Subject: Hovering survey vehicle for deep water

Dear design office,

We run sea-floor surveys for research institutes. We need an autonomous underwater vehicle that can hover: stop in front of a wall or wreck, hold its place, and move ahead, sideways, up and down. It must turn on the spot and tilt its nose. It works to 1000 m, in sea and fresh water. Ahead it should make 0.8 m/s. Its supply is 48 V, and a dive lasts 7 hours at a mean draw of 400 W.

We supply the instruments. At the bow go a multibeam sonar (4.8 kg), a survey camera (3.9 kg), a profiler (4.7 kg, 100 mm across and 560 mm long) and a small lamp. They are exchanged between campaigns. A second camera, a laser scaler and a lamp look level ahead. A Doppler log must look straight down. Sonar, survey camera, log, inertial unit and acoustic modem each have four M6 threads on a 56 mm square.

Our van and deck take 1.8 m in length, 1.15 m in width and 1.4 m in height. Ready to dive, with its instruments, it should weigh no more than 200 kg. The crane lifts it by one hook while it is still full of water, so rate the lifting point for 3 kN.

It must lie upright without power and come up by itself if power fails. At the surface we must find it by light and radio. In trials it trails a thin data tether. Someone on deck must be able to switch everything off in one action, and charge it without opening anything watertight. A failed propeller drive must be changeable on deck with hand tools.

We expect to order five a year. This is a premium product: reliability comes before price.

Kind regards,
Head of marine operations

---

**What the dive asks for**

At 1000 m the sea presses with 1025 × 9.81 × 1000 = 10.1 MPa. The dive needs 7 × 400 = 2.8 kWh. The hook carries 3 kN. The brief names five controlled motions: ahead, sideways, vertical, turn and nose tilt. Roll only has to stay level.

**Staying upright: where weight and lift go**

1. *Three slim hulls in a triangle.* The two upper ones carry most of the flotation, the lower one the battery, so the vehicle rights itself. They are 310 mm across; the upper pair stands 700 mm apart and 689 mm above the keel. One hull of 1.8 m displacing the 203 litres we need would be 380 mm across, with little height between lift and weight. An open box with a 0.8 m square front would drag about ½ × 1025 × 0.8² × 0.64 × 1.1 = 231 N, more than two 110 N thrusters give.

2. *Flooded hulls with syntactic foam.* Ninety-seven litres at 400 kg/m³ lift 97 × (1.025 − 0.40) = 61 kg, or 0.63 kg a litre. A dry aluminium hull of this diameter, with a wall in proportion to our housings', lifts about 0.51 kg a litre before its end caps. Steel trim plates on the keel's ring frames adjust for salt or fresh water.

**Keeping 10 MPa out**

3. *Two small dry housings.* Batteries and electronics sit in 6061-T6 tubes, 240 mm outside and 216 mm inside. The thinnest dry section is the 220 mm seal bore: 2 × 10.1 × 120² / (120² − 110²) = 126 MPa, against a yield of about 276. A 6 mm wall would reach 207 MPa. The flat caps are 40 mm thick: 1.24 × 10.1 × (116/40)² = 105 MPa in plain plate, and about twice that, 210 MPa, beside the ports. Each joint has two O-rings. The battery needs two tubes on a coupler, because one long tube exceeds our lathe.

4. *The housing sets the hull.* A 250 mm cap beside a 30 mm deep beam just fits inside the 304 mm bore, with 3 mm to the skin and about 11 mm to the beam's flanges.

**Five motions, five thrusters**

5. *One fixed thruster fewer would lose a motion.* Two push ahead at 255 mm either side and give up to 2 × 110 × 0.255 = 56 N m of turn. Two push vertically, 547 mm fore and aft, and give up to 120 N m of tilt. One pushes sideways near the middle. The paired propellers have opposite hands.

6. *Oil-filled pods with direct drive.* A dry pod would set its shaft seal against 10.1 MPa and push the 12 mm shaft inward with 1.1 kN, ten times the thrust. Instead a sprung piston keeps the oil above sea pressure: 1.2 N/mm × 16.5 mm over 660 mm² = 0.3 bar. The 46 mm motor turns the 189 mm propeller without gears.

| | Needed | Given |
|---|---|---|
| Torque at 1400 rpm | 1.6 N m | 1.6 rated, 3.5 peak |
| Bearings, thrust either way | 110 N | Ahead the rear 6900, in reverse the front 6901, each against a shoulder; static rating 1.27 kN or more |
| Strut, bending | 110 × 0.116 = 12.8 N m | about 5 MPa |
| Two mounting screws | 12.8 / 0.013 / 2 = 490 N each | M8 |

The motor has no continuous reserve over the rated thrust. Cruising at 0.8 m/s takes about 150 / 2 = 75 N of each thruster's 110 N; whether that leaves one depends on the loss of thrust at speed, which is still to be calculated.

**A frame that carries the crane's pull**

7. *Two welded T frames on a spine.* The pillars are 120 × 60 × 5 mm flat-oval tube. If the full 3 kN came sideways, each would see 1500 × 455 / 26,150 = 26 MPa, against a yield of about 115 beside the welds. A bolted channel forms each hull's backbone. Most leads run inside the pillars and cross members, out of harm's way; those from the junction box to the instruments at the bow run outside.

8. *A bent 16 mm bail in 316.* Sleeves hold its legs up to the knees, so the threads only pull. The crown sees about 1500 × tan 27° × 33.7 / 402 = 64 MPa.

**Power, leads and the off switch**

9. Six 48 V, 10.5 Ah modules hold 3.02 kWh. An 80 A fuse covers the 72 A that it carries with all five drives at peak. A magnet key between the side floats holds a sealed reed contact shut; pulling it drops the contactor and the hotel rail. The charge socket is beside it.

10. Each thruster has its own 6 mm lead, plugged at both ends. The frame's 30 mm lead holes pass the 22 mm plugs. The 14 mm main lead has 32 mm plugs and gets its own notches and slots.

**How five sets a year are made**

- Skins: 3 mm ABS, vacuum formed over simple plugs or bent hot. Halving the hulls lets the formed ends draw off. Injection tools would never pay.
- Frame: sawn 6061-T6 sections and laser-cut plates, TIG welded, tapped afterwards and anodised whole.
- Housings, caps and pods: turned, with ports and threads made in jigs.
- Floats: turned, milled or routed foam.
- Ring frames and cradles: HDPE plate, milled.
- Ducts: HDPE, turned from thick tube.
- Propellers: sintered PA12, with the hub's fits machined.
- Payload deck: laser-cut 6 mm plate.
- Bought: motors, bearings, seals, connectors, drives, battery modules, band clamps and anodes.

**Assembly, from the frame outward**

1. Weld and anodise the frame; fit the bail.
2. Build each thruster on the bench, fill it with oil, and fix it to its flange with two M8 screws.
3. Fit the instruments on the fore pillar.
4. Bolt on the keel, raise the battery from below, slide it aft, screw and strap it; close the keel skins.
5. Fit the stop switch, charge socket, side floats and payload deck.
6. Complete each upper hull with its inner skins, bolt it on with eight M8 screws, then close the outer skins.

For service, the skins come off once their screws and band clamps are undone. With a housing out of its hull, the rack draws out with the aft cap; on the control housing the fore cap comes off first, to unplug its harness.

**Check against the brief**

The model that follows has none of the changes asked for below; they hold up its release, and so does the buyer's answer on weight.

| Target | Verdict |
|---|---|
| 1000 m | Stresses allow it, with at most about 210 of 276 MPa, beside the caps' ports; pressure proof to be tested |
| 7 h at 400 W | Met only when new and fully discharged: 3024 / 400 = 7.6 h. At 80 % capacity it is 6 h. A seventh module must go in, 7 × 504 × 0.8 / 400 = 7.1 h, with a longer, heavier housing; that leaves next to nothing for cold cells, whose capacity must be measured first |
| Five motions | Met by layout; control to be tested. When the vehicle rises, the stern heave thruster blows onto the keel's tail, 0.49 m below; the thrust that remains must be worked out |
| 0.8 m/s | To be tested: about 150 N of drag (0.45 m², coefficient 1) against 220 N, less a loss at speed that is still to be calculated |
| 1.8 × 1.15 × 1.4 m | Met: 1.64 × 1.02 × 1.33 m, without the trailing tether |
| 200 kg | Missed: the budget is 180 kg, but the estimate with syntactic foam is 208 kg, or 193 without payload. The other changes add to it and no cure is cheap: we must ask the buyer what his deck and crane can take |
| 3 kN on the hook | 64 MPa in the crown, where 316 yields at about 205; proof lift to be tested |
| Upright; rises without power | Estimated 97 mm between lift and weight and 2.5 kg to spare in the sea; both to be worked out again with the changes, and to be tested in a tank |
| Sea and fresh water | By trim plates: in fresh water all three come off, which leaves about 2.5 − 203 × 0.025 + 3 × 1.46 = 1.8 kg to spare; to be tested |
| Instruments | Met: all have mounts, and the log looks through a 160 mm opening. Those at the bow are exchanged by their screws and one plug each; the trim has to be found anew for each set |
| Light and radio | Flasher, radio beacon and antenna on a mast; range and the cell's life to be tested. The antenna dies with the 48 V supply, so flasher and beacon share a cell of their own; we supply a hand-held direction finder |
| Everything off in one action | Missed in one point: the key stops all that runs on the 48 V supply, but flasher and radio beacon have their own cell. A further reed contact under the key must cut it, which takes a unit with a lead in place of the sealed one; a key lost at sea would then hide the vehicle, so its hold is to be tested |
| Charging with the housings shut | Met: by the wet-mate socket beside the key, in at least 63 Ah / 10 A = 6.3 h |
| Data tether | Tied to an eye in the starboard tail; pull to be tested |
| Drive changed by hand | Thruster: two M8 screws and a plug; tool access to be tried at all five. Its electronic drive sits in the control housing, which must be opened for it |
| Five a year, premium | No hard tooling; not costed |

Weak spots I accept, but for the changes named:

- There is no drop weight, so a flooded housing would outweigh the spare lift. One must be added that lets go at a leak or power failure, and is pinned while the vehicle still hangs outboard, since pulling the key drops it too; its size, from the housings' free volume, is to be worked out, and it costs weight and foam.
- On the hook the vehicle hangs an estimated 6° bow down.
- The round keel needs a cradle on deck. We supply one with lashings, 1.0 m wide, which isn't in the model yet. It may raise the keel by 1.40 − 1.33 = 0.07 m; even with all the weight as high as the upper hulls' axes, it would tip only on a slope of atan(500 / (845 + 70)) = 29°.
- The profiler's centre lies 125 mm aft of its rear clamp. That clamp bears 92 N and the fore one holds down 46 N, each on two M6 screws.

design.py (build123d, millimetres) builds the pieces and their assembly, and ends with product, the parts list, where each made piece names the folder of its shop programs. Part 1 of 4:

FILE: design.py
"""A hovering autonomous underwater vehicle with three hulls and five ducted thrusters."""

from collections import defaultdict
from contextlib import contextmanager
from functools import cache
from math import acos, asin, atan, cos, degrees, hypot, pi, radians, sin, sqrt, tan

from build123d import *

# Sizes are in the vehicle's frame, +x the bow and -y starboard, and POSE turns the whole about z.
# In a hull's own frame z points to its beam; flat pieces lie on z = 0.
# Threads, bearing seats, bolted faces and the anodes' seats are masked in anodising: they keep their sizes, and they conduct.

# Threads and their holes
PITCH = {3: 0.5, 4: 0.7, 5: 0.8, 6: 1, 8: 1.25, 12.7: 1.27, 16: 2, 20: 1.5}
CORE = {3: 2.5, 4: 3.3, 5: 4.2, 6: 5, 8: 6.8, 12.7: 11.5, 20: 18.5}
CLEAR = {3: 3.4, 4: 4.5, 5: 5.5, 6: 6.6, 8: 9, 16: 16.5}
HEAD = {3: 5.5, 4: 7, 5: 8.5, 6: 10, 8: 13}
COUNTERBORE = {5: 10, 6: 11, 8: 15}

EDGE_BREAK = 0.3  # milled on the open edges of keel beam and payload deck; yokes, flanges and pillar clamps are tumbled

# Hulls
HULL_R, SKIN, SKIN_GAP, SEAM_GAP = 155, 3, 3, 1
HULL_Y, UPPER_Z, LOWER_Z = 350, 845, 156
SEAM_AFT, SEAM_FORE = -395, 425
INSIDE_R = HULL_R - SKIN
MID_X, MID_L = (SEAM_AFT + SEAM_FORE) / 2, SEAM_FORE - SEAM_AFT - SEAM_GAP
BOW_BARREL = 135
TAIL_BARREL, TAIL_ARC, TAIL_TIP = 95, 340, 25
WINDOW_X, WINDOW_L, WINDOW_ANGLE = 270, 180, 34  # for the cross members
PILLAR_NOTCH_L, PILLAR_NOTCH_ANGLE = 160, 13
SKIN_PILOT, TAIL_SCREW_ANGLE = 3.3, 20
LOW_SCREW_ANGLE = 90 - TAIL_SCREW_ANGLE
BAND_W, BAND_T, BUCKLE_ANGLE = 14, 0.8, 19

# Frame: two welded T frames on a spine, and a channel in each hull
PILLAR_X, PILLAR_L, PILLAR_W, PILLAR_WALL = 270, 120, 60, 5
BOX_H, BOX_WALL, BOX_R, CROSS_Z = 60, 6, 3, 787
SPINE_WALL, PLATE_T, LEAD_HOLE = 4, 12, 30  # a lead's plug, 22 across, passes every hole on its way
MAIN_WAY_W, MAIN_WAY_END, BEAM_NOTCH_L, NOTCH_R = 38, -455, 80, 8  # the main lead's plugs, 32 across, pass with battery and hulls in place
BEAM_W, BEAM_H, BEAM_T, BEAM_TOP = 100, 30, 5, 134
BEAM_SCREW_Y, BEAM_LEAD_HOLE = 30, 50
RAIL_END, RAIL_HOLES, JET_SLOT = 760, (445, 670, 720), (180, 80)
JET_X, JET_R = 553, 100  # the bow heave thruster blows through keel beam and payload deck
END_W, END_LOW, END_HIGH, END_BOLT = 136, 40, 105, (50, 18)
FOOT_L, FOOT_W, FOOT_BOLT_X, FOOT_BOLT_Y = 180, 80, 78, 28
WAY_L, WAY_W = 100, 44  # the cable way through plates and cross members
STOP_AT, CHARGE_AT, SOCKET_HOLE, SOCKET_BOLT, FRAME_ANODES = (-30, 12), (4, 12), 24, 23, [(40, -14), (40, 14)]  # on a cross member
CROSS_HALF = HULL_Y - BEAM_TOP - PLATE_T
KEEL_Z = LOWER_Z + BEAM_TOP
PILLAR_FOOT, CROSS_LOW, CROSS_HIGH = KEEL_Z + PLATE_T, CROSS_Z - BOX_H / 2, CROSS_Z + BOX_H / 2
SPINE_HALF = PILLAR_X - PILLAR_L / 2
WEB = BEAM_TOP - BEAM_T
BAIL_X, BAIL_D, BAIL_R, BAIL_HALF, BAIL_SPLAY = -50, 16, 28, 105, 27
BAIL_TOP, BAIL_END, BAIL_THREAD = 1038, 726, 30
SLEEVE_D, SLEEVE_L, SLEEVE_LOW, VENT_HOLE = 30, 93, 752, 6

# Ring frames, saddles and floats inside the hulls
RING_T, SLOT_Y, SLOT_W, WAY_NOTCH, RING_NOTCH, BEAM_PAD = 20, 46.5, 9, (34, 22), (MAIN_WAY_W, 31), 83
RING_RIM, RING_SPOKE, RING_PAD, RING_BOLT_AT, RING_SINK, RING_SINK_D = 22, 28, 92, (105, 30), 8, 20
TAIL_RING_X = SEAM_AFT - TAIL_BARREL + RING_T / 2
NOSE_RING_X = SEAM_FORE + BOW_BARREL - RING_T / 2
KEEL_RING_X = SEAM_FORE - (SEAM_GAP + RING_T) / 2  # the keel has no bow skin, so its fore ring and band lie wholly on the middle skins
FLOAT_R, TURNED_FLOAT_R, FLOAT_ROD = 149, 138, 45
SLICE_T, BAY_T, BAY_TOP = (BOW_BARREL - 1.5 * RING_T) / 2, TAIL_BARREL - 1.5 * RING_T, 14
FLOOD_HOLE, FLOOD_HOLE_AT = 10, (110, 54)
ACCESS_T, ACCESS_HOLE, LEAD_NOTCH = 62.5, 16, (140, 72)
BOW_FLOAT_L, TAIL_FLOAT_L = 125, 180
BOW_ROD_L, TAIL_ROD_L, SLICE_ROD_L = {1: 350, -1: 175}, {1: 365, -1: 490}, 100  # the starboard hull has most of its floats aft, to balance the payload
TRIM_R, TRIM_TOP, TRIM_T, TRIM_BOLT, TRIM_PAD, TRIM_ROD_L = 146, -56, 12, (70, -110), 14, 90
TRIM_PLATES = {-1: 2, 1: 1}  # on the keel's tail ring and its fore ring, which take four each; in fresh water all come off, and the vehicle still lies level
SADDLE_T, STRAP_W, STRAP_T, STRAP_R, STRAP_EAR, STRAP_BOLT, STRAP_DROP = 30, 25, 3, 3, 143, 135, 2
LINER_T, LINER_SQUEEZE, SADDLE_TILT, STOP_BLOCK, STOP_PLAY = 3, 0.7, 15, (84, 41, 20), 0.5
SADDLE_SPAN, CONTROL_SADDLES = 300, (-90, 90)
BATTERY_SADDLES = (MID_X - SADDLE_SPAN / 2, MID_X + SADDLE_SPAN / 2)

# Side floats between the upper hulls
SIDE_AFT, SIDE_FORE, SIDE_LOW, SLAB_T, SLABS, FLOAT_PLAY = -385, 410, 797, 44, 3, 0.3
SIDES, SIDE_TOP = {1: "Port", -1: "Starboard"}, {1: 960, -1: 905}
CRADLE_Y, CRADLE_LEG, CRADLE_T, CRADLE_LOW, CRADLE_OVER, TIE_OVER = 38, 12, 40, 762, 12, 3
CRADLE_W = 2 * CRADLE_LEG + SLABS * SLAB_T
CRADLE_BOLTS, CRADLE_GROOVE, TIE_L = (40, 116), 6, 175
SKIRT_L, SKIRT_LOW = 320, 700  # the floats reach lower between the cross members

# Pressure housings
TUBE_R, TUBE_BORE_R, TUBE_L, HOUSING_DROP = 120, 108, 280, 24
SEAL_R, MOUTH_R, MOUTH_L, RAMP_L, SPIGOT_L = 110, 111, 9, 3, 30  # the seal bore takes 2 a side off the drawn tube
SPIGOT_PLAY = 0.09  # the hard coats of bore and spigot take 0.05 of it
CORD, GROOVE_R, GROOVE_W, GROOVES = 3.53, 107.2, 4.8, (13, 21)
CAP_R, CAP_FLANGE, CAP_SCREWS, CAP_SCREW_Z, JACK_R = 125, 10, 3, 4.5, 116
COUPLER_LAND, COUPLER_BORE_R, COUPLER_RAMP, PRY_D, PRY_DEPTH = 20, 97, 9, 8, 6
PORT_D, POWER_PORT_D, PORT_THREAD, PORT_CIRCLE = 12.7, 20, 17, 72  # 1/2-20 UNF bulkhead ports, and M20 x 1.5 for the main lead
CONTROL_AFT_PORTS = [(PORT_CIRCLE * cos(radians(a)), PORT_CIRCLE * sin(radians(a))) for a in range(-15, 196, 30)] + [(0, 30)]
MAIN_PORT, LINK_PORT = 5, 8  # these two take the battery's leads
CONTROL_FORE_PORTS = CONTROL_AFT_PORTS[2:6]
BATTERY_PORTS = {"main": (60, 60), "link": (60, -11), "stop": (-60, 60), "charge": (-60, -11)}
VENT_AT, ANODE_AT, DIODE, DIODE_AT = (0, -PORT_CIRCLE), (50, -50), (25, 38, 12), (0, -25)
CONTROL_HALF, BATTERY_HALF = TUBE_L / 2, TUBE_L + COUPLER_LAND / 2
BATTERY_X = SEAM_AFT + RING_T / 2 + CAP_FLANGE + BATTERY_HALF  # its aft cap is screwed to the ring frame
TRAY_Z, TRAY_W, TRAY_T, TRAY_LIP, TRAY_R, TRAY_BOLT_Y = -62, 150, 3, 24, 4, 52
RACK_T, RACK_BOLT, RACK_PLAY = 20, (28, -85), 2.5
ROOT_L, ROOT_GAP, ROOT_ROWS, ROOT_BOLT = 70, 92, (RACK_T / 2, 50), (38, -70)  # the battery's rack foot has two arms under the tray
RUNNER_X, RUNNER_Y, RUNNER_T, RUNNER_EDGE, RUNNER_SCREW_XS, RUNNER_SINK = (-178, 230), 54, 16, 3, range(-150, 181, 110), 7.3  # the heads lie 0.3 under the modules
SHOE_END, SHOE_RAMP, RUNNER_NOSE, RUNNER_PLAY = -74, 24, (30, 6), 0.4  # the tubes close in by 0.13 at depth
GUIDE_T, GUIDE_WEB, GUIDE_FLARE, GUIDE_JAW, GUIDE_PLAY = 24, 6, (7, 4.5), (45, 65, 12), 0.4
MODULE, MODULE_XS, MODULE_BOLT_Y = (72, 130, 116), [-166 + 73 * k for k in range(6)], 40
CONTACTOR, CONTACTOR_AT, FUSE, FUSE_AT, UNIT_BOLT = (32, 44, 58), (-222, 24), (20, 44, 30), (-222, -26), 12
DRIVE, DRIVE_XS, DRIVE_BOLT_Y = (36, 80, 26), range(-76, 77, 38), 28
BOARD_T, POWER_BOARD, POWER_POSTS, POST_H = 1.6, (150, 120), (70, 55), 40
SWITCH_BOARD, SWITCH_POSTS, SWITCH_Z, SWITCH_POST_H = (76, 56), (33, 23), 48, 10
DECK_T, COMPUTER, COMPUTER_X, ETHERNET, ETHERNET_X = 6, (90, 96, 34), -22, (40, 90, 22), 50
HEAT_BLOCK, HEAT_Y, HEAT_PITCH, HEAT_LAP = (52, 20, 25), 34, 20, 19  # between the computer's deck and the aft cap, clear of the leads
HARNESS, HARNESS_X = (24, 70, 16), 87
PROBE, PROBE_Z = (16, 8, 12), -100

# Thruster: z along the shaft from the duct's inlet, its mount toward -x
DUCT_R, DUCT_L, THROAT_R, DUCT_LIP, DUCT_EXIT_R, DUCT_FLARE = 108, 96, 96, 3, 102, 16
DUCT_SCREW_R, INNER_SCREW_Y, OUTER_SCREW_Y = 102, 21, 11
YOKE_T, YOKE_RING_R, YOKE_FOOT, YOKE_TIP, YOKE_BLOCK, YOKE_FILLET, YOKE_LEAD_IN = 26, 31, 116, 114, 22, 7, 0.5
INNER_ARM_W, OUTER_ARM_W, INNER_BLOCK_W, OUTER_BLOCK_W, LEAD_BORE = 24, 12, 56, 36, 8
EAR_Y, EAR_END, EAR_T, VALVE_PAD, VALVE_HOLE = 48, 58, 12, (7, 36), 6.2
FLANGE_R, FLANGE_T, FLANGE_SLOT, FLANGE_FLOOR, FLANGE_EAR_W, FLANGE_LUG, MOUNT_SQUARE = 40, 15, 3, 8, 24, 44, 40
MOUNT = YOKE_FOOT + FLANGE_T - FLANGE_SLOT
POD_R, POD_FRONT, POD_REAR, POD_SEAT_R, POD_PITCH, POD_END = 29, 56, -37, 26, 1.5, -58
POD_STEP_R, POD_STEP, SEAT_PLAY = 27, -17, 0.03  # the seat is stepped, so that no hole passes over an O-ring
POD_CORD, POD_GROOVE_W, POD_GROOVES = 1.5, 2, {"front": (-6, 25.85), "rear": (-23, 24.85)}
STATOR_R, STATOR_BORE_R, ROTOR_R, MOTOR_REAR, STATOR_FRONT, ROTOR_FRONT = 23, 16, 15.5, -9, 41, 39
SHAFT_R, ROTOR_SEAT_R, JOURNAL_R, COLLAR_R, SHAFT_REAR, SHAFT_STEP, SHAFT_FRONT = 5, 6, 6, 7.25, -27, 57, 88
BEARING_R, BEARING_W, RACE_R, REAR_BEARING, END_PLAY = 11, 6, 6.9, -26, 0.2  # 6900
FRONT_BEARING_R, FRONT_RACE_R, FRONT_BEARING = 12, 7.9, 43  # 6901
LIP_SEAL_R, LIP_SEAL_W, SHOULDER_R, BEARING_SEAT_R, FRONT_SEAT_R = 9.5, 5, 8.5, BEARING_R - 0.005, FRONT_BEARING_R - 0.005
GUARD_WALL, GUARD_PLAY, GUARD_FLOAT, GUARD_HOLE = 1.5, 0.2, 0.5, 3
PLUG_ROOM, SOCKET_SPIGOT, MOTOR_PLUG, SOCKET_PLATE, SOCKET_SCREW_Y = (16, 70), 10, (12, 18), (42, 22, 4), 15  # in the yoke's foot
CARRIER_FRONT, CARRIER_REAR, CARRIER_R, CARRIER_GROOVE = -19, -41, 24.5, (-33.5, 2.7, 21.4)
DIAPHRAGM_R, DIAPHRAGM_T, DIAPHRAGM_SEAT, DIAPHRAGM_WALL, DIAPHRAGM_FOLD, OIL_ROOM_R, CARRIER_PLAY = 21, 2, 1.6, 0.8, -45.4, 16, 0.1
PISTON_R, PISTON_TOP, PISTON_L, PISTON_CROWN, SPRING_R, SPRING_WIRE, SPRING_SEAT, SPRING_POCKET = 13, -37, 14, 2.5, 10, 1.4, -55, 21
HUB_R, HUB_REAR, HUB_FRONT = 27, 58, 80
THRUST_R, THRUST_T, HUB_BORE, HUB_PLAY, PIN_Z, PIN_D, PIN_L, PIN_ROOM = 14, 3, 10, 0.04, 63.5, 4, 24, 1
DISC_SPRING, SPRING_SINK = (6.2, 12.5, 0.7), 13  # DIN 2093 A12.5
PROP_R, PROP_PITCH, BLADES = 94.5, 100, 3
BLADE_SECTIONS = [(20, 30, 7), (45, 50, 6), (70, 78, 4.5), (96, 104, 3)]  # radius, chord, thickness
SPINNER_TIP, SPINNER_TIP_R, SPINNER_ARC, DOME_H, DOME_FLOOR = 118, 12, 60, 8, 1.5

# Where the thrusters sit
HEAVE_X, SURGE_Y, SWAY_X, MID_Z = 547, 255, -25, 545
ARM_R, ARM_BORE_R, ARM_BOLT_Y, BOOM_FLAT, BOOM_SLOT = 35, 15, 25, 24, (70, 26, 10)
CLAMP_L, CLAMP_W, CLAMP_H, CLAMP_BOLT_Y, CLAMP_GAP, CLAMP_ANODE = 75, 106, 60, 41, 1, (48, 17)
HEAVE_ARM_L = HEAVE_X - MOUNT - PILLAR_X - PILLAR_L / 2
SWAY_ARM_L = SWAY_X - MOUNT + PILLAR_X - CLAMP_L
BOOM_X, BOOM_HALF = -PILLAR_X - CLAMP_L - BOOM_FLAT, SURGE_Y - MOUNT

# Mast, tether eye, modem and navigation
MAST_X, MAST_R, MAST_WALL, MAST_FOOT, MAST_TOP = -442, 22.5, 5, 930, 1330
MAST_HEAD_R, MAST_HEAD_L, MAST_TAPER, FLASHER_H, MAST_CAP_T, MAST_LAP = 26, 24, 10, 89, 5, 2  # the flasher holds the radio beacon too
MAST_NECK, FLASHER_THREAD, FLASHER_PITCH, FLASHER_STUB, NECK_VENT = 12, 40, 1.5, 8, 3
MAST_BLOCK, MAST_WAY, ANTENNA_L = (56, 80, 40), 24, 80
EYE_X, EYE_R, EYE_HIGH, TAIL_NOTCH = -570, 18.5, 148, 48
EYE_SEAT, EYE_BORE, EYE_FLANGE, EYE_BUSH, EYE_BUSH_L = 116, 11, (44, 3), 16, 30
MODEM_X, MODEM_R, MODEM_H, MODEM_HEAD_R, MODEM_TOP, MODEM_NOTCH = 113, 55, 165, 26, 1055, 56
INS_X, INS_R, INS_H, INSTRUMENT_SQUARE = -70, 73, 160, 56
SHELF_X, SHELF_Y, SHELF_T, SHELF_BOLTS, FLANGE_BOLT = (-155, 180), (-80, 132), 6, (-135, 20, 160), 116
DVL_X, DVL_R, DVL_H, DVL_OPENING, DVL_PLATE_T = -560, 57, 155, 160, 20  # the opening clears the log's four slanted beams, which lie on the diagonals

# Instruments on the front pillar
COLLAR_ZS, COLLAR_H, COLLAR_W, COLLAR_WALL, COLLAR_LUG, COLLAR_BOLT_Y = (460, 612), 36, 112, 8, 12, 47
PANEL_X, PANEL_Z, PANEL_T, PANEL_BOLT_XS = (128, 303), (385, 660), 20, (215, 245)
JBOX_AT, JBOX, JBOX_WALL, JBOX_FLOOR, JBOX_CORNER, LID_T, GASKET_T = (217, 454), (168, 124, 46), 18, 14, 8, 6, 1.5
JBOX_SCREWS = [(x, y) for x in (-48, 0, 48) for y in (-53, 53)] + [(x, y) for x in (-75, 75) for y in (-14, 14)]
AFT_GLANDS, LOW_GLANDS, GLAND_Z, JBOX_BOLT, JBOX_BOLT_FLOOR = (-25, 0, 25), range(-50, 51, 25), 21, (74, 52), 12
HUB, HUB_Y, FILLER_X, COMPENSATOR, COMPENSATOR_AT = (108, 58, 22), -1, 24, (23, 55), (-46, 36)
LAMP_R, LAMP_L, LAMP_FRONT, LAMP_Z, LAMP_STAND, LAMP_CLAMP_XS = 27, 150, 300, 598, 42, (170, 280)
HOOP_T, HOOP_WALL, HOOP_SLIT, HOOP_EAR, HOOP_EAR_T, HOOP_BOLT = 20, 10, 6, 16, 12, 16
BRIDGE_X, BRIDGE_Y, BRIDGE_Z, BRIDGE_T, BRIDGE_BOLT_X, BRIDGE_BOLT_YS = (335, 415), (-25, 130), 680, 12, 30, (65, 110)
SIGHT_DROP, PLUG_R, PLUG_L = 48, 9, 28  # camera and laser look level and side by side
CAMERA_AT, CAMERA_R, CAMERA_L, LASER_AT, CASE_SLANT = (375, 62), 30, 95, (380, 8), 40

# Bow payload
DECK_OUTLINE = [(428, -125), (590, -235), (680, -235), (840, -35), (840, 35), (735, 205), (615, 315), (428, 315)]
DECK_WINDOW_AT, DECK_WINDOW = (545, 190), (130, 100)
PAYLOAD_DECK_T, SONAR_AT, SONAR, POD_CAMERA_AT, POD_CAMERA_R, POD_CAMERA_L = 6, (690, 160), (160, 180, 150), (635, -185), 65, 250
BOTTLE_Y, BOTTLE_R, BOTTLE_X, BOTTLE_STAND, BOTTLE_CLAMP_XS, BOW_LAMP_CLAMP_XS = 280, 50, (60, 620), 69, (465, 590), (780, 822)

X, Y, Z = Vector(1, 0, 0), Vector(0, 1, 0), Vector(0, 0, 1)
UP, DOWN = (Align.CENTER, Align.CENTER, Align.MIN), (Align.CENTER, Align.CENTER, Align.MAX)
BOTH = (-1, 1)


# Features that many pieces share

def seat(point, normal):
    return Plane(origin=point, z_dir=normal).location


def on(normal, *points):
    """Places on a face that looks along normal."""
    return Locations(*[seat(p, normal) for p in points])


def corners(x, y):
    return [(i * x, j * y) for i in BOTH for j in BOTH]


def square(side):
    return corners(side / 2, side / 2)


def around(angle, radius=1):
    return Vector(cos(radians(angle)), sin(radians(angle))) * radius


def drill(d, depth):
    Cylinder(d / 2, depth, align=DOWN, mode=Mode.SUBTRACT)


def tap(d, depth):
    """A blind thread on a core hole that is three pitches deeper."""
    drill(d, depth)
    drill(CORE[d], depth + 3 * PITCH[d])


def outline(points):
    """A closed outline; a point with a third number is reached by an arc of that radius."""
    with BuildSketch() as sketch:
        with BuildLine():
            for a, b in zip(points, [*points[1:], points[0]]):
                RadiusArc(a[:2], b[:2], b[2]) if len(b) == 3 else Line(a[:2], b[:2])
        make_face()
    return sketch.sketch


def turn(points, mode=Mode.ADD):
    """Revolves a half section of (radius, z) points about z."""
    revolve(Plane.XZ * outline(points), Axis.Z, mode=mode)


def rounded(sketch, radius, where):
    """Rounds the corners of a sketch that where(x, y) picks."""
    fillet([v for v in sketch.vertices() if where(v.X, v.Y)], radius)


def card(size, thickness, points, hole):
    with BuildPart() as piece:
        with BuildSketch():
            RectangleRounded(*size, 3)
            with Locations(*points):
                Circle(hole / 2, mode=Mode.SUBTRACT)
        extrude(amount=thickness)
    return piece.part


# Skins: thermoformed ABS halves along x, the crown toward +z

def tail_line(inset):
    """Barrel, arc and round tip of the tail, inset from the outside, as (x, radius)."""
    arc, tip, centre = TAIL_ARC - inset, TAIL_TIP - inset, HULL_R - TAIL_ARC
    slope = acos(-centre / (TAIL_ARC - TAIL_TIP))
    tip_x = -TAIL_BARREL - (TAIL_ARC - TAIL_TIP) * sin(slope)
    return [(-TAIL_BARREL, HULL_R - inset), (tip_x - tip * sin(slope), tip * cos(slope), -arc), (tip_x - tip, 0, -tip)]


def tail_body(inset, start):
    return outline([(start, 0), (start, HULL_R - inset), *tail_line(inset)])


def bow_body(inset, start):
    r = HULL_R - inset
    return outline([(start, 0), (start, r), (BOW_BARREL, r), (BOW_BARREL + r, 0, r)])


def half_shell(body, start):
    revolve(body(0, start), Axis.X)
    revolve(body(SKIN, start), Axis.X, mode=Mode.SUBTRACT)
    split(bisect_by=Plane.XY.offset(SKIN_GAP / 2))


def from_crown(angle):
    return Vector(0, sin(radians(angle)), cos(radians(angle)))


def skin_screw_holes(x, angles):
    for angle in angles:
        with on(from_crown(angle), X * x + from_crown(angle) * (HULL_R + 1)):
            drill(CLEAR[4], 3 * SKIN)


def bow_skin(screw_angle):
    with BuildPart() as piece:
        half_shell(bow_body, SEAM_GAP / 2)
        skin_screw_holes(NOSE_RING_X - SEAM_FORE, [screw_angle])
    return piece.part


@cache
def make_outer_bow_skin():
    return bow_skin(0)


@cache
def make_port_bow_skin():
    return bow_skin(LOW_SCREW_ANGLE)


@cache
def make_starboard_bow_skin():
    return bow_skin(-LOW_SCREW_ANGLE)


def tail_skin(side):
    with BuildPart() as piece:
        half_shell(tail_body, -SEAM_GAP / 2)
        skin_screw_holes(TAIL_RING_X - SEAM_AFT, [side * LOW_SCREW_ANGLE])
        for x in (MAST_X, EYE_X):  # the lower pair drains the hull
            with on(Y, (x - SEAM_AFT, HULL_R + 1, 0)):
                drill(TAIL_NOTCH, 2 * HULL_R + 2)
    return piece.part


@cache
def make_port_tail_skin():
    return tail_skin(1)


@cache
def make_starboard_tail_skin():
    return tail_skin(-1)


def keel_tail_skin(side):
    with BuildPart() as piece:
        half_shell(tail_body, -SEAM_GAP / 2)
        skin_screw_holes(TAIL_RING_X - SEAM_AFT, [s * TAIL_SCREW_ANGLE for s in BOTH])
        with on(Y * side, (DVL_X - SEAM_AFT, side * HULL_R, 0)):  # the Doppler log looks through here
            drill(DVL_OPENING, HULL_R)
    return piece.part


@cache
def make_keel_tail_port():
    return keel_tail_skin(1)


@cache
def make_keel_tail_starboard():
    return keel_tail_skin(-1)


MID_ANGLE = 90 - degrees(asin(SKIN_GAP / 2 / HULL_R))


def wedge(start, end, x, length, mode):
    """The part of the middle skin's wall between two angles from its crown."""
    spare = mode == Mode.SUBTRACT
    wall = Plane(X * x, x_dir=X, z_dir=X.cross(from_crown(start))) * Pos(0, HULL_R - SKIN / 2) * Face.make_rect(length, SKIN + 2 * spare)
    revolve(wall, Axis((0, 0, 0), -X), end - start, mode=mode)


def middle_skin(windows=False, modem=0, pillars=False):
    with BuildPart() as piece:
        wedge(-MID_ANGLE, MID_ANGLE, 0, MID_L, Mode.ADD)
        for side in BOTH:
            if windows:
                wedge(-WINDOW_ANGLE, WINDOW_ANGLE, side * WINDOW_X, WINDOW_L, Mode.SUBTRACT)
            if pillars:
                wedge(90 - PILLAR_NOTCH_ANGLE, 91, side * PILLAR_X, PILLAR_NOTCH_L, Mode.SUBTRACT)
                skin_screw_holes(side * SADDLE_SPAN / 2, [TAIL_SCREW_ANGLE])  # into the battery's saddles
        if modem:  # on the port hull this notch lies below and drains it
            with on(Y * modem, (MODEM_X - MID_X, modem * (HULL_R + 1), 0)):
                drill(MODEM_NOTCH, HULL_R)
    return piece.part


@cache
def make_outer_skin():
    return middle_skin(modem=1)


@cache
def make_inner_skin():
    return middle_skin(windows=True, modem=-1)


@cache
def make_keel_skin():
    return middle_skin(pillars=True)


# Frame

def pillar(holes):
    with BuildPart() as piece:
        with BuildSketch():
            SlotOverall(PILLAR_L, PILLAR_W)
            SlotOverall(PILLAR_L - 2 * PILLAR_WALL, PILLAR_W - 2 * PILLAR_WALL, mode=Mode.SUBTRACT)
        extrude(amount=CROSS_LOW - PILLAR_FOOT)
        for side in holes:  # leads leave here
            with on(X * side, (side * PILLAR_L / 2, 0, MID_Z - PILLAR_FOOT)):
                drill(LEAD_HOLE, PILLAR_W / 2)
    return piece.part


@cache
def make_aft_pillar():
    return pillar(BOTH)


@cache
def make_fore_pillar():
    return pillar([-1])


def box_section(plane, width, wall, half):
    with BuildSketch(plane) as section:
        RectangleRounded(width, BOX_H, BOX_R)
        Rectangle(width - 2 * wall, BOX_H - 2 * wall, mode=Mode.SUBTRACT)
    extrude([plane * f for f in section.sketch_local.faces()], half, both=True)


@cache
def make_cross_member():
    """Along y; its +x face carries a heave thruster."""
    with BuildPart() as piece:
        box_section(Plane.XZ, PILLAR_L, BOX_WALL, CROSS_HALF)
        with BuildSketch(Plane.XY.offset(-BOX_H / 2)):
            SlotOverall(WAY_L, WAY_W)
        extrude(amount=BOX_WALL, mode=Mode.SUBTRACT)
        for face in BOTH:
            with on(X * face, *[(face * PILLAR_L / 2, s * (CRADLE_Y + y), 0) for s in BOTH for y in CRADLE_BOLTS]):
                drill(6, BOX_WALL)
            with on(X * face, (face * PILLAR_L / 2, 0, 0)):
                drill(LEAD_HOLE, BOX_WALL)
        with on(X, *[(PILLAR_L / 2, s * ARM_BOLT_Y, 0) for s in BOTH]):
            drill(6, BOX_WALL)
        with on(-Z, *[(BRIDGE_BOLT_X, y, -BOX_H / 2) for y in BRIDGE_BOLT_YS]):
            drill(6, BOX_WALL)
        with on(Z, *[(*p, BOX_H / 2) for p in (STOP_AT, CHARGE_AT)]):  # aft they take the stop switch and the charge socket, forward they let the air out
            drill(SOCKET_HOLE, BOX_WALL)
        with on(Z, *[(*p, BOX_H / 2) for p in FRAME_ANODES], *[(x, y + s * SOCKET_BOLT, BOX_H / 2) for x, y in (STOP_AT, CHARGE_AT) for s in BOTH]):
            drill(5, BOX_WALL)
    return piece.part


@cache
def make_spine():
    with BuildPart() as piece:
        box_section(Plane.YZ, BOX_H, SPINE_WALL, SPINE_HALF)
        with on(Z, *[(BAIL_X + s * BAIL_HALF, 0, BOX_H / 2) for s in BOTH]):
            drill(SLEEVE_D, BOX_H)
        with on(Z, (0, 0, BOX_H / 2)):  # lets air out and water drain
            drill(VENT_HOLE, BOX_H)
    return piece.part


@cache
def make_bail_sleeve():
    """Welded through the spine. It reaches up to the bail's knee, so that the bar bends at its full section and its thread only pulls."""
    with BuildPart() as piece:
        Cylinder(SLEEVE_D / 2, SLEEVE_L, align=UP)
        with on(Z, (0, 0, SLEEVE_L)):
            drill(CLEAR[BAIL_D], SLEEVE_L)
    return piece.part


END_BOLTS = [(x, UPPER_Z - CROSS_Z + up) for x, up in corners(*END_BOLT)]


@cache
def make_end_plate():
    with BuildPart() as piece:
        with BuildSketch():
            with Locations((0, (END_HIGH - END_LOW) / 2)):
                RectangleRounded(END_W, END_HIGH + END_LOW, 8)
            RectangleRounded(WAY_L, WAY_W, 8, mode=Mode.SUBTRACT)
        extrude(amount=PLATE_T)
        with on(Z, *[(*p, PLATE_T) for p in END_BOLTS]):
            drill(8, PLATE_T)
    return piece.part


@cache
def make_foot_plate():
    with BuildPart() as piece:
        with BuildSketch():
            RectangleRounded(FOOT_L, FOOT_W, 8)
            SlotOverall(WAY_L, WAY_W, mode=Mode.SUBTRACT)
        extrude(amount=PLATE_T)
        with on(Z, *[(*p, PLATE_T) for p in corners(FOOT_BOLT_X, FOOT_BOLT_Y)]):
            drill(8, PLATE_T)
    return piece.part


RING_XS, KEEL_RING_XS = (TAIL_RING_X, SEAM_AFT, SEAM_FORE), (TAIL_RING_X, SEAM_AFT, KEEL_RING_X)
STOP_XS = [s * (CONTROL_HALF + CAP_FLANGE + STOP_PLAY + STOP_BLOCK[2] / 2) for s in BOTH]
BEAM_AFT, UPPER_BEAM_END = TAIL_RING_X - RING_T / 2 + 0.5, NOSE_RING_X + RING_T / 2 - 0.5
BEAM_NOTCH_H = CROSS_Z + WAY_W / 2 - UPPER_Z + BEAM_W / 2


def channel(end, screw_xs):
    """A hull's backbone, lying on its web."""
    with BuildSketch() as section:
        Rectangle(BEAM_W, BEAM_H, align=(Align.CENTER, Align.MIN))
        with Locations((0, BEAM_T)):
            Rectangle(BEAM_W - 2 * BEAM_T, BEAM_H, align=(Align.CENTER, Align.MIN), mode=Mode.SUBTRACT)
    extrude(Plane.YZ.offset(BEAM_AFT) * section.sketch, end - BEAM_AFT, dir=X)
    with on(-Z, *[(x, s * BEAM_SCREW_Y, 0) for x in screw_xs for s in BOTH]):
        drill(CLEAR[6], BEAM_T)


@cache
def make_upper_beam():
    with BuildPart() as piece:
        channel(UPPER_BEAM_END, [*RING_XS, NOSE_RING_X, *CONTROL_SADDLES, *STOP_XS])
        with on(-Z, *[(s * PILLAR_X + x, y, 0) for s in BOTH for x, y in corners(*END_BOLT)]):
            drill(CLEAR[8], BEAM_T)
        with on(-Y, *[(x, -BEAM_W / 2, BEAM_TOP - FLANGE_BOLT) for x in SHELF_BOLTS]):
            drill(CLEAR[6], BEAM_T)
        with BuildSketch():  # in the port hull it lays the aft end plate's window open for the main lead
            with Locations((-PILLAR_X, BEAM_W / 2)):
                RectangleRounded(BEAM_NOTCH_L, 2 * BEAM_NOTCH_H, NOTCH_R)
        extrude(amount=BEAM_H, mode=Mode.SUBTRACT)
    return piece.part


@cache
def make_keel_beam():
    with BuildPart() as piece:
        channel(RAIL_END, [*KEEL_RING_XS, *BATTERY_SADDLES, *RAIL_HOLES])
        with on(-Z, *[(s * PILLAR_X + x, y, 0) for s in BOTH for x, y in corners(FOOT_BOLT_X, FOOT_BOLT_Y)]):
            drill(CLEAR[8], BEAM_T)
        with on(-Z, (PILLAR_X, 0, 0)):
            drill(BEAM_LEAD_HOLE, BEAM_T)
        with BuildSketch():
            with Locations((MAIN_WAY_END, 0)):  # from the aft pillar, over the battery's cap and past the ring frame
                SlotOverall(WAY_L / 2 - PILLAR_X - MAIN_WAY_END, MAIN_WAY_W, align=(Align.MIN, Align.CENTER))
            with Locations((JET_X, 0)):
                RectangleRounded(*JET_SLOT, 20)
        extrude(amount=BEAM_T, mode=Mode.SUBTRACT)
    return piece.part


BAIL_SLANT = (BAIL_HALF - BAIL_R) / sin(radians(BAIL_SPLAY))
BAIL_KNEE = BAIL_TOP - BAIL_R - BAIL_SLANT * cos(radians(BAIL_SPLAY))


@cache
def make_lifting_bail():
    """Rated for the flooded vehicle, 3 kN. Its apex is above the origin, the threaded ends on z = 0."""
    knee, crown, way = BAIL_KNEE - BAIL_END, BAIL_TOP - BAIL_R - BAIL_END, around(BAIL_SPLAY, BAIL_R)
    with BuildPart() as piece:
        with BuildLine(Plane.XZ) as path:
            for s in BOTH:
                low, high = (s * (BAIL_HALF - BAIL_R + way.X), knee + way.Y), (s * way.X, crown + way.Y)
                Line((s * BAIL_HALF, 0), (s * BAIL_HALF, knee))
                RadiusArc((s * BAIL_HALF, knee), low, -s * BAIL_R)
                Line(low, high)
            RadiusArc((-way.X, crown + way.Y), (way.X, crown + way.Y), BAIL_R)
        with BuildSketch():
            with Locations((BAIL_HALF, 0)):
                Circle(BAIL_D / 2)
        sweep(path=path.wire())
    return piece.part


# Ring frames and saddles: x across the hull, y toward its beam

def beam_notch(way):
    """Room for the channel, with a tongue under its web and a way for cables."""
    edge, tip = SLOT_Y + SLOT_W / 2, BEAM_TOP - BEAM_H
    with BuildSketch() as notch:
        with Locations((0, WEB)):
            Rectangle(2 * edge, BEAM_H, align=(Align.CENTER, Align.MIN))
            RectangleRounded(way[0], 2 * way[1], 8)
        with Locations(*[(s * SLOT_Y, WEB) for s in BOTH]):
            SlotCenterToCenter(2 * (WEB - tip), SLOT_W, rotation=90)
    return notch.sketch


TRIM_BOLTS = [(s * TRIM_BOLT[0], TRIM_BOLT[1]) for s in BOTH]


def lightened_disc(bolts=()):
    """A rim on four spokes, with pads for the beam and the bolts."""
    reach = INSIDE_R - RING_RIM
    with BuildSketch() as windows:
        Circle(reach)
        with PolarLocations(0, 2, 0, 180):
            Rectangle(2 * INSIDE_R, RING_SPOKE, mode=Mode.SUBTRACT)
        with Locations(*[(s * reach, 0) for s in BOTH]):
            Rectangle(2 * (reach - RING_PAD), 2 * RING_BOLT_AT[1] + RING_SPOKE, mode=Mode.SUBTRACT)
        with Locations((0, reach)):
            Rectangle(BEAM_W + RING_RIM, 2 * (reach - BEAM_PAD), mode=Mode.SUBTRACT)
        for bolt in bolts:
            with Locations(bolt):
                Circle(TRIM_PAD, mode=Mode.SUBTRACT)
        fillet(windows.vertices(), 6)
    with BuildSketch() as disc:
        Circle(INSIDE_R)
        add(windows.sketch, mode=Mode.SUBTRACT)
        add(beam_notch(RING_NOTCH), mode=Mode.SUBTRACT)
        with Locations(*[(0, s * FLOAT_ROD) for s in BOTH], *bolts):
            Circle(CLEAR[8] / 2, mode=Mode.SUBTRACT)
    return disc.sketch


RING_PILOTS = [a + s * TAIL_SCREW_ANGLE for a in (0, 180) for s in BOTH]
NOSE_PILOTS = [TAIL_SCREW_ANGLE, 180 - TAIL_SCREW_ANGLE, 270]


def rim_pilots(angles, thickness=RING_T):
    for angle in angles:
        with on(around(angle), around(angle, INSIDE_R) + Z * thickness / 2):
            drill(SKIN_PILOT, 18)


def beam_threads(thickness):
    with on(Y, *[(s * BEAM_SCREW_Y, WEB, thickness / 2) for s in BOTH]):
        tap(6, 22)


@cache
def make_ring_frame():
    with BuildPart() as piece:
        extrude(lightened_disc(TRIM_BOLTS), RING_T)
        with on(-Z, *corners(*RING_BOLT_AT)):
            drill(CLEAR[6], RING_T)
            drill(RING_SINK_D, RING_SINK)
        beam_threads(RING_T)
        rim_pilots(RING_PILOTS)
    return piece.part


@cache
def make_nose_disc():
    with BuildPart() as piece:
        extrude(lightened_disc(), RING_T)
        beam_threads(RING_T)
        rim_pilots(NOSE_PILOTS)
    return piece.part


STRAP_SEAT, STRAP_IN = STRAP_DROP + STRAP_R + 2 * STRAP_T, TUBE_R + LINER_T - LINER_SQUEEZE  # from the housing's axis
SADDLE_PILOTS = NOSE_PILOTS[:2]


def saddle(radius, tilt):
    parting = Pos(0, -HOUSING_DROP) * Rot(0, 0, tilt) * Pos(0, STRAP_SEAT)
    with BuildSketch() as plan:
        Circle(radius)
        with Locations((0, -HOUSING_DROP)):
            Circle(TUBE_R, mode=Mode.SUBTRACT)
        with Locations(parting):
            Rectangle(4 * radius, 2 * radius, align=(Align.CENTER, Align.MAX), mode=Mode.SUBTRACT)
        add(beam_notch(WAY_NOTCH), mode=Mode.SUBTRACT)
    extrude(plan.sketch, SADDLE_T)
    beam_threads(SADDLE_T)
    with Locations(*[parting * seat((s * STRAP_BOLT, 0, SADDLE_T / 2), -Y) for s in BOTH]):
        tap(6, 20)


@cache
def make_saddle():
    """The battery hangs under it, and the keel's skins are screwed to its rim."""
    with BuildPart() as piece:
        saddle(INSIDE_R, 0)
        rim_pilots(SADDLE_PILOTS, SADDLE_T)
    return piece.part


@cache
def make_side_saddle():
    """Its lower horn reaches past the control housing's axis, so that the housing lies in it without the strap."""
    with BuildPart() as piece:
        saddle(FLOAT_R, SADDLE_TILT)
    return piece.part


@cache
def make_housing_stop():
    """Stands on the beam, before an end cap's flange."""
    width, height, thickness = STOP_BLOCK
    with BuildPart() as piece:
        with BuildSketch():
            with Locations((0, WEB)):
                RectangleRounded(width, height, 3, align=(Align.CENTER, Align.MAX))
        extrude(amount=thickness)
        beam_threads(thickness)
    return piece.part


STRAP_LEG = STRAP_SEAT - STRAP_T - STRAP_R


@cache
def make_strap():
    """About the housing's axis, which is z."""
    r, top, bend = STRAP_IN, STRAP_SEAT, STRAP_R + STRAP_T
    with BuildPart() as piece:
        with BuildSketch():
            add(outline([(0, -r), (r, 0, -r), (r, STRAP_LEG), (r + bend, top, bend), (STRAP_EAR, top), (STRAP_EAR, top - STRAP_T), (r + bend, top - STRAP_T),
                         (r + STRAP_T, STRAP_LEG, -STRAP_R), (r + STRAP_T, 0), (0, -r - STRAP_T, r + STRAP_T)]))
            mirror(about=Plane.YZ)
        extrude(amount=STRAP_W / 2, both=True)
        with on(Y, *[(s * STRAP_BOLT, top, 0) for s in BOTH]):
            drill(CLEAR[6], STRAP_T)
    return piece.part


# Floats: 97 litres of epoxy syntactic foam for 1000 m, 400 kg/m3

def rod_holes(length):
    with on(Z, *[(0, s * FLOAT_ROD, length) for s in BOTH]):
        drill(CLEAR[8], length)


def float_disc(thickness, top=None, access=False):
    """Notched for the beam; flood holes let the air out of the ring frames' windows."""
    with BuildPart() as piece:
        with BuildSketch():
            Circle(FLOAT_R)
            split(bisect_by=Plane.ZX.offset(WEB - 3), keep=Keep.BOTTOM)
            with Locations((0, BEAM_TOP)):
                RectangleRounded(*((LEAD_NOTCH[0], 2 * (BEAM_TOP - LEAD_NOTCH[1])) if access else (BEAM_W + 12, 2 * BEAM_H + 12)), 11, mode=Mode.SUBTRACT)
            with Locations(*corners(*FLOOD_HOLE_AT)):
                Circle(FLOOD_HOLE / 2, mode=Mode.SUBTRACT)
            if top:
                split(bisect_by=Plane.YZ.offset(top), keep=Keep.BOTTOM)
        extrude(amount=thickness)
        rod_holes(thickness)
        if access:
            with on(Y, *[(s * END_BOLT[1], LEAD_NOTCH[1], END_BOLT[0]) for s in BOTH]):
                drill(ACCESS_HOLE, 2 * FLOAT_R)
    return piece.part


@cache
def make_float_slice():
    return float_disc(SLICE_T)


@cache
def make_access_slice():
    """Two lie back to back over the starboard aft end plate, with a way to its screws and room for the tether."""
    return float_disc(ACCESS_T, access=True)


@cache
def make_bay_float():
    """Between the two aft ring frames, under the mast's foot and the leads."""
    return float_disc(BAY_T, BAY_TOP)


BOW_FLOAT = [(TURNED_FLOAT_R, 0), (TURNED_FLOAT_R, sqrt(FLOAT_R**2 - TURNED_FLOAT_R**2)), (sqrt(FLOAT_R**2 - BOW_FLOAT_L**2), BOW_FLOAT_L, -FLOAT_R)]
FLOAT_ARC, ARC_CENTRE = TAIL_ARC - HULL_R + FLOAT_R, TAIL_ARC - HULL_R
TAIL_FLOAT = [(TURNED_FLOAT_R, 0), (TURNED_FLOAT_R, sqrt(FLOAT_ARC**2 - (ARC_CENTRE + TURNED_FLOAT_R) ** 2)), (sqrt(FLOAT_ARC**2 - TAIL_FLOAT_L**2) - ARC_CENTRE, TAIL_FLOAT_L, -FLOAT_ARC)]


@cache
def make_bow_float():
    with BuildPart() as piece:
        turn([(0, 0), *BOW_FLOAT, (0, BOW_FLOAT_L)])
        rod_holes(BOW_FLOAT_L)
    return piece.part


@cache
def make_tail_float():
    eye, seat_x = SEAM_AFT - TAIL_BARREL - EYE_X, EYE_SEAT - EYE_FLANGE[1]
    with BuildPart() as piece:
        turn([(0, 0), *TAIL_FLOAT, (0, TAIL_FLOAT_L)])
        rod_holes(TAIL_FLOAT_L)
        for side in BOTH:
            with on(X * side, (side * HULL_R, 0, eye)):
                drill(EYE_BORE, HULL_R)
                drill(EYE_BUSH, HULL_R - seat_x + EYE_BUSH_L + 1)
                drill(TAIL_NOTCH, HULL_R - seat_x)
    return piece.part


EYE_BUSH_LINE = [(EYE_BUSH / 2 - 0.6, -EYE_FLANGE[1] - EYE_BUSH_L), (EYE_BUSH / 2 - 0.05, 1 - EYE_FLANGE[1] - EYE_BUSH_L), (EYE_BUSH / 2 - 0.05, -EYE_FLANGE[1]),
                 (EYE_FLANGE[0] / 2, -EYE_FLANGE[1]), (EYE_FLANGE[0] / 2, 0)]
EYE_BUSH_BORE = 8.2


@cache
def make_eye_bush():
    """One above and one below spread the tether's pull over the foam."""
    with BuildPart() as piece:
        turn([(0, EYE_BUSH_LINE[0][1]), *EYE_BUSH_LINE, (0, 0)])
        drill(EYE_BUSH_BORE, 2 * EYE_BUSH_L)
    return piece.part


@cache
def make_trim_weight():
    with BuildPart() as piece:
        with BuildSketch() as plan:
            Circle(TRIM_R)
            split(bisect_by=Plane.ZX.offset(TRIM_TOP), keep=Keep.BOTTOM)
            rounded(plan, 5, lambda x, y: abs(y - TRIM_TOP) < 0.001)
            with Locations(*TRIM_BOLTS):
                Circle(CLEAR[8] / 2, mode=Mode.SUBTRACT)
        extrude(amount=TRIM_T)
    return piece.part


def side_float(side):
    """One of three slabs side by side; two notches set it over the cross members."""
    with BuildPart() as piece:
        with BuildSketch() as flank:
            with Locations((SIDE_AFT, SIDE_LOW - CROSS_HIGH)):
                Rectangle(SIDE_FORE - SIDE_AFT, SIDE_TOP[side] - SIDE_LOW, align=Align.MIN)
            fillet(flank.vertices(), 4)
            with Locations((0, SKIRT_LOW - CROSS_HIGH)):
                RectangleRounded(SKIRT_L, CROSS_HIGH - SKIRT_LOW, 8, align=(Align.CENTER, Align.MIN))
            rounded(flank, 7, lambda x, y: abs(abs(x) - SKIRT_L / 2) < 0.001 and abs(y - SIDE_LOW + CROSS_HIGH) < 0.001)
            with Locations(*[(s * PILLAR_X, 0) for s in BOTH]):
                Rectangle(PILLAR_L + 2 * (CRADLE_T + FLOAT_PLAY), BOX_H, align=(Align.CENTER, Align.MAX), mode=Mode.SUBTRACT)
            with Locations(*[(s * PILLAR_X + t * (PILLAR_L / 2 + CRADLE_T - 3), -4) for s in BOTH for t in BOTH]):
                Circle(7, mode=Mode.SUBTRACT)
        extrude(amount=SLAB_T)
    return piece.part


@cache
def make_port_float():
    return side_float(1)


@cache
def make_starboard_float():
    return side_float(-1)


def groove_ends(side):
    return BOX_H / 2, SIDE_TOP[side] - CROSS_Z - 2 * CRADLE_GROOVE


def cradle(side):
    """x outward from its inner leg, y up from the cross member's middle."""
    low, seat_y, top = CRADLE_LOW - CROSS_Z, BOX_H / 2, SIDE_TOP[side] + CRADLE_OVER - CROSS_Z
    with BuildPart() as piece:
        with BuildSketch() as plan:
            with Locations((0, low)):
                Rectangle(CRADLE_W, top - low, align=Align.MIN)
            rounded(plan, 8, lambda x, y: y < 0)
            with Locations((CRADLE_LEG, seat_y)):
                Rectangle(SLABS * SLAB_T, top, align=Align.MIN, mode=Mode.SUBTRACT)
            with Locations((CRADLE_LEG + 6.5, seat_y), (CRADLE_W - CRADLE_LEG - 6.5, seat_y)):
                Circle(6.5, mode=Mode.SUBTRACT)
        extrude(amount=CRADLE_T / 2, both=True)
        with on(Z, *[(x, 0, CRADLE_T / 2) for x in CRADLE_BOLTS]):
            drill(CLEAR[6], CRADLE_T)
        with on(-X, (0, SIDE_TOP[side] + TIE_OVER - CROSS_Z, 0)):
            drill(CLEAR[5], CRADLE_W)
        with BuildSketch(Plane.YZ):
            SlotCenterPoint((sum(groove_ends(side)) / 2, 0), (groove_ends(side)[1], 0), CRADLE_GROOVE)
        extrude(amount=CRADLE_GROOVE / 2, mode=Mode.SUBTRACT)
    return piece.part


@cache
def make_port_cradle():
    return cradle(1)


@cache
def make_starboard_cradle():
    return cradle(-1)


# Pressure housings, about z. Seals: two 3.53 cords in grooves 2.8 x 4.8, bore and spigot H8/f7

TUBE_MOUTH = [(MOUTH_R + 0.5, 0), (MOUTH_R, 0.5), (MOUTH_R, MOUTH_L), (SEAL_R, MOUTH_L + RAMP_L), (SEAL_R, SPIGOT_L + 2), (TUBE_BORE_R, SPIGOT_L + 3)]
CAP_RIM = [(CAP_R - 2, -CAP_FLANGE), (CAP_R, 2 - CAP_FLANGE), (CAP_R, 0)]
SPIGOT = [(MOUTH_R - 0.15, 0), (MOUTH_R - 0.15, MOUTH_L - 0.5), (SEAL_R - SPIGOT_PLAY, MOUTH_L + RAMP_L - 0.5), (SEAL_R - SPIGOT_PLAY, SPIGOT_L - 2), (SEAL_R - 1, SPIGOT_L)]
CAP_SCREW_ANGLES = [90 + 360 / CAP_SCREWS * (k + 0.5) for k in range(CAP_SCREWS)]
JACK_ANGLES = [a + 180 / CAP_SCREWS for a in CAP_SCREW_ANGLES]
CAP_BOLTS = [(s * RING_BOLT_AT[0], HOUSING_DROP - RING_BOLT_AT[1]) for s in BOTH]
DIODE_BOLTS = [(DIODE_AT[0], DIODE_AT[1] + s * UNIT_BOLT) for s in BOTH]
RACK_BOLTS, ROOT_BOLTS = ([(s * y, z) for s in BOTH] for y, z in (RACK_BOLT, ROOT_BOLT))
DECK_Z = TRAY_Z + TRAY_T + 2 * POST_H + BOARD_T

HEAT_BOLTS = [(HEAT_Y + s * HEAT_PITCH / 2, DECK_Z - HEAT_BLOCK[1] / 2) for s in BOTH]


@cache
def make_housing_tube():
    with BuildPart() as piece:
        turn([(TUBE_R, 0), (TUBE_R, TUBE_L), *[(r, TUBE_L - z) for r, z in TUBE_MOUTH], *TUBE_MOUTH[::-1]])
        for angle in CAP_SCREW_ANGLES:
            with on(around(angle), *[around(angle, TUBE_R) + Z * z for z in (CAP_SCREW_Z, TUBE_L - CAP_SCREW_Z)]):
                drill(CLEAR[4], TUBE_R - SEAL_R)
    return piece.part


def spigot_features(base, way):
    for z in GROOVES:
        a, b = base + way * z, base + way * (z + GROOVE_W)
        turn([(GROOVE_R, a), (TUBE_R, a), (TUBE_R, b), (GROOVE_R, b)], Mode.SUBTRACT)
    for angle in CAP_SCREW_ANGLES:
        with on(around(angle), around(angle, MOUTH_R) + Z * (base + way * CAP_SCREW_Z)):
            tap(4, 8.5)


def end_cap(ports, main=None, battery=False, inner_bolts=()):
    """The flange seats on z = 0 and the spigot points to +z. Three M6 screws through the flange jack it off the tube."""
    with BuildPart() as piece:
        turn([(0, -CAP_FLANGE), *CAP_RIM, *SPIGOT, (0, SPIGOT_L)])
        spigot_features(0, 1)
        for point in ports:
            d = POWER_PORT_D if point == main else PORT_D
            with on(-Z, (*point, -CAP_FLANGE)):
                drill(d, PORT_THREAD)
                drill(CORE[d], CAP_FLANGE + SPIGOT_L)
        with on(Z, *[around(a, JACK_R) for a in JACK_ANGLES]):
            drill(6, CAP_FLANGE)
        with on(Z, *[(*p, SPIGOT_L) for p in (*RACK_BOLTS, *inner_bolts)]):
            tap(5, 12)
        with on(-Z, (*ANODE_AT, -CAP_FLANGE)):
            tap(5, 12)
        if battery:
            with on(Z, *[(x, SWITCH_Z + y, SPIGOT_L) for x, y in corners(*SWITCH_POSTS)]):
                tap(3, 7)
            with on(Z, *[(*p, SPIGOT_L) for p in DIODE_BOLTS]):
                tap(4, 10)
            with on(-Z, *[(*p, -CAP_FLANGE) for p in CAP_BOLTS]):
                tap(6, 14)
    return piece.part


@cache
def make_control_aft_cap():
    return end_cap(CONTROL_AFT_PORTS, CONTROL_AFT_PORTS[MAIN_PORT], inner_bolts=HEAT_BOLTS)


@cache
def make_control_fore_cap():
    return end_cap([*CONTROL_FORE_PORTS, VENT_AT])


@cache
def make_battery_aft_cap():
    return end_cap(BATTERY_PORTS.values(), BATTERY_PORTS["main"], battery=True, inner_bolts=ROOT_BOLTS)


@cache
def make_battery_fore_cap():
    return end_cap([VENT_AT])


COUPLER_END = COUPLER_LAND / 2 + SPIGOT_L
COUPLER_BORE = [(COUPLER_BORE_R + COUPLER_RAMP, COUPLER_END), (COUPLER_BORE_R, COUPLER_END - COUPLER_RAMP)]


@cache
def make_housing_coupler():
    """Joins the battery's two tubes and stiffens them; one long tube is more than the lathe takes."""
    half = COUPLER_LAND / 2
    side = [(TUBE_R, half)] + [(r, half + z) for r, z in SPIGOT] + COUPLER_BORE
    with BuildPart() as piece:
        turn(side + [(r, -z) for r, z in side[::-1]])
        for way in BOTH:
            spigot_features(way * half, way)
            for side in BOTH:  # notches to pry the tube off
                with on(X * side, (side * TUBE_R, 0, way * (half - PRY_D / 4))):
                    drill(PRY_D, PRY_DEPTH)
    return piece.part


def rack_foot(length, bolts, rows):
    """Holds the tray to the aft cap, and carries its heat there."""
    with BuildPart() as piece:
        with BuildSketch():
            Circle(TUBE_BORE_R - RACK_PLAY)
            with Locations((0, TRAY_Z)):
                Rectangle(TRAY_W, TUBE_R, align=(Align.CENTER, Align.MAX), mode=Mode.INTERSECT)
        extrude(amount=length)
        if length > RACK_T:
            with Locations((0, 0, RACK_T)):
                Box(ROOT_GAP, 2 * TUBE_R, length, align=UP, mode=Mode.SUBTRACT)
        with on(Z, *[(*p, RACK_T) for p in bolts]):
            drill(CLEAR[5], RACK_T)
        with on(Z, (0, PROBE_Z, RACK_T)):
            tap(3, 9)
        with on(Y, *[(s * TRAY_BOLT_Y, TRAY_Z, z) for z in rows for s in BOTH]):
            tap(4, 11)
    return piece.part


@cache
def make_rack_foot():
    return rack_foot(RACK_T, RACK_BOLTS, ROOT_ROWS[:1])


@cache
def make_battery_rack_foot():
    """With the rack drawn out and held by its cap alone, arms and two rows of screws carry the loaded tray, 40 N m."""
    return rack_foot(ROOT_L, RACK_BOLTS + ROOT_BOLTS, ROOT_ROWS)


def runner_depth(bore):
    """Under the tray, so that the runner's rounded outer edge meets that bore."""
    return round(sqrt((bore - RUNNER_PLAY - RUNNER_EDGE) ** 2 - (RUNNER_Y + RUNNER_T / 2 - RUNNER_EDGE) ** 2) + RUNNER_EDGE + TRAY_Z, 1)


@cache
def make_rack_runner():
    """Along the housing, with the tray on y = 0. Its heel slides in the aft tube and the rest on the coupler, whose ramp the nose climbs."""
    (aft, fore), (run, rise), heel, sole = RUNNER_X, RUNNER_NOSE, -runner_depth(TUBE_BORE_R), -runner_depth(COUPLER_BORE_R)
    with BuildPart() as piece:
        with BuildSketch() as flank:
            Polygon((aft, 0), (aft, heel), (SHOE_END, heel), (SHOE_END + SHOE_RAMP, sole), (fore - run, sole), (fore, sole + rise), (fore, 0), align=None)
            rounded(flank, 10, lambda x, y: aft < x < fore)
        extrude(amount=RUNNER_T / 2, both=True)
        fillet([e for face in piece.faces().filter_by(Axis.Z) for e in face.edges()], RUNNER_EDGE)
        with on(Y, *[(x, 0, 0) for x in RUNNER_SCREW_XS]):
            tap(3, 8.5)
    return piece.part


@cache
def make_rack_guide():
    """On the fore cap. The tray's end slides into its flared jaws, so that the rack draws out with the aft cap."""
    (inner, outer, height), (run, rise), top = GUIDE_JAW, GUIDE_FLARE, TRAY_Z + TRAY_T + GUIDE_PLAY
    with BuildPart() as piece:
        with BuildSketch():
            Circle(TUBE_BORE_R - RACK_PLAY)
            with Locations((0, TRAY_Z + height)):
                Rectangle(2 * outer, TUBE_R, align=(Align.CENTER, Align.MAX), mode=Mode.INTERSECT)
            with Locations((0, TRAY_Z)):
                Rectangle(2 * inner, height, align=(Align.CENTER, Align.MIN), mode=Mode.SUBTRACT)
        extrude(amount=GUIDE_T)
        with BuildSketch(Plane.YZ):
            Polygon((TRAY_Z, GUIDE_WEB), (top, GUIDE_WEB), (top, GUIDE_T - run), (top + rise, GUIDE_T), (TRAY_Z - rise, GUIDE_T), (TRAY_Z, GUIDE_T - run), align=None)
        extrude(amount=outer, both=True, mode=Mode.SUBTRACT)
        with on(Z, *[(*p, GUIDE_T) for p in RACK_BOLTS]):
            drill(CLEAR[5], GUIDE_T)
            drill(COUNTERBORE[5], GUIDE_T - RACK_T)
        with on(Z, (*VENT_AT, GUIDE_T)):
            drill(LEAD_BORE, GUIDE_T)
    return piece.part


def tray_ends(housing_half):
    inside = housing_half - SPIGOT_L - 2
    return -inside, inside - GUIDE_WEB


def rack_foot_x(housing_half):
    return SPIGOT_L - housing_half


def tray_holes(housing_half):
    feet = [(rack_foot_x(housing_half) + x, s * TRAY_BOLT_Y) for x in ROOT_ROWS for s in BOTH]
    if housing_half == CONTROL_HALF:
        return feet[:2], [(x, s * DRIVE_BOLT_Y) for x in DRIVE_XS for s in BOTH]
    return feet, [(x, s * MODULE_BOLT_Y) for x in MODULE_XS for s in BOTH] + [(x, y + s * UNIT_BOLT) for x, y in (CONTACTOR_AT, FUSE_AT) for s in BOTH]


RUNNER_SCREWS = [(x, s * RUNNER_Y) for x in RUNNER_SCREW_XS for s in BOTH]


def tray(housing_half, posts=(), countersunk=()):
    """A bent channel along x, its underside on z = 0."""
    aft, fore = tray_ends(housing_half)
    with BuildPart() as piece:
        with BuildSketch(Plane.YZ.offset(aft)):
            with Locations((0, TRAY_LIP)):
                RectangleRounded(TRAY_W, 2 * TRAY_LIP, TRAY_R + TRAY_T)
                RectangleRounded(TRAY_W - 2 * TRAY_T, 2 * (TRAY_LIP - TRAY_T), TRAY_R, mode=Mode.SUBTRACT)
                Rectangle(TRAY_W, TRAY_LIP, align=(Align.CENTER, Align.MIN), mode=Mode.SUBTRACT)
        extrude(amount=fore - aft)
        with on(Z, *[(*p, TRAY_T) for holes in tray_holes(housing_half) for p in holes]):
            drill(CLEAR[4], TRAY_T)
        for post in posts:
            with on(Z, (*post, TRAY_T)):
                drill(3, TRAY_T)
        for screw in countersunk:
            with on(Z, (*screw, TRAY_T)):
                CounterSinkHole(CLEAR[3] / 2, RUNNER_SINK / 2, TRAY_T, 90)
    return piece.part


@cache
def make_control_tray():
    return tray(CONTROL_HALF, corners(*POWER_POSTS))


@cache
def make_battery_tray():
    return tray(BATTERY_HALF, countersunk=RUNNER_SCREWS)


DECK_HOLES = [(x, s * DRIVE_BOLT_Y) for x in (COMPUTER_X, ETHERNET_X, HARNESS_X) for s in BOTH]
AFT_POSTS, DECK_POSTS = corners(*POWER_POSTS)[:2], corners(*POWER_POSTS)[2:]
HEAT_FACE = rack_foot_x(CONTROL_HALF) + HEAT_BLOCK[2]
HEAT_SCREWS = [(HEAT_FACE - HEAT_LAP / 2, HEAT_Y + k * HEAT_PITCH) for k in (-1, 0, 1)]


@cache
def make_power_board():
    return card(POWER_BOARD, BOARD_T, corners(*POWER_POSTS), 3.2)


@cache
def make_switch_board():
    return card(SWITCH_BOARD, BOARD_T, corners(*SWITCH_POSTS), 3.2)
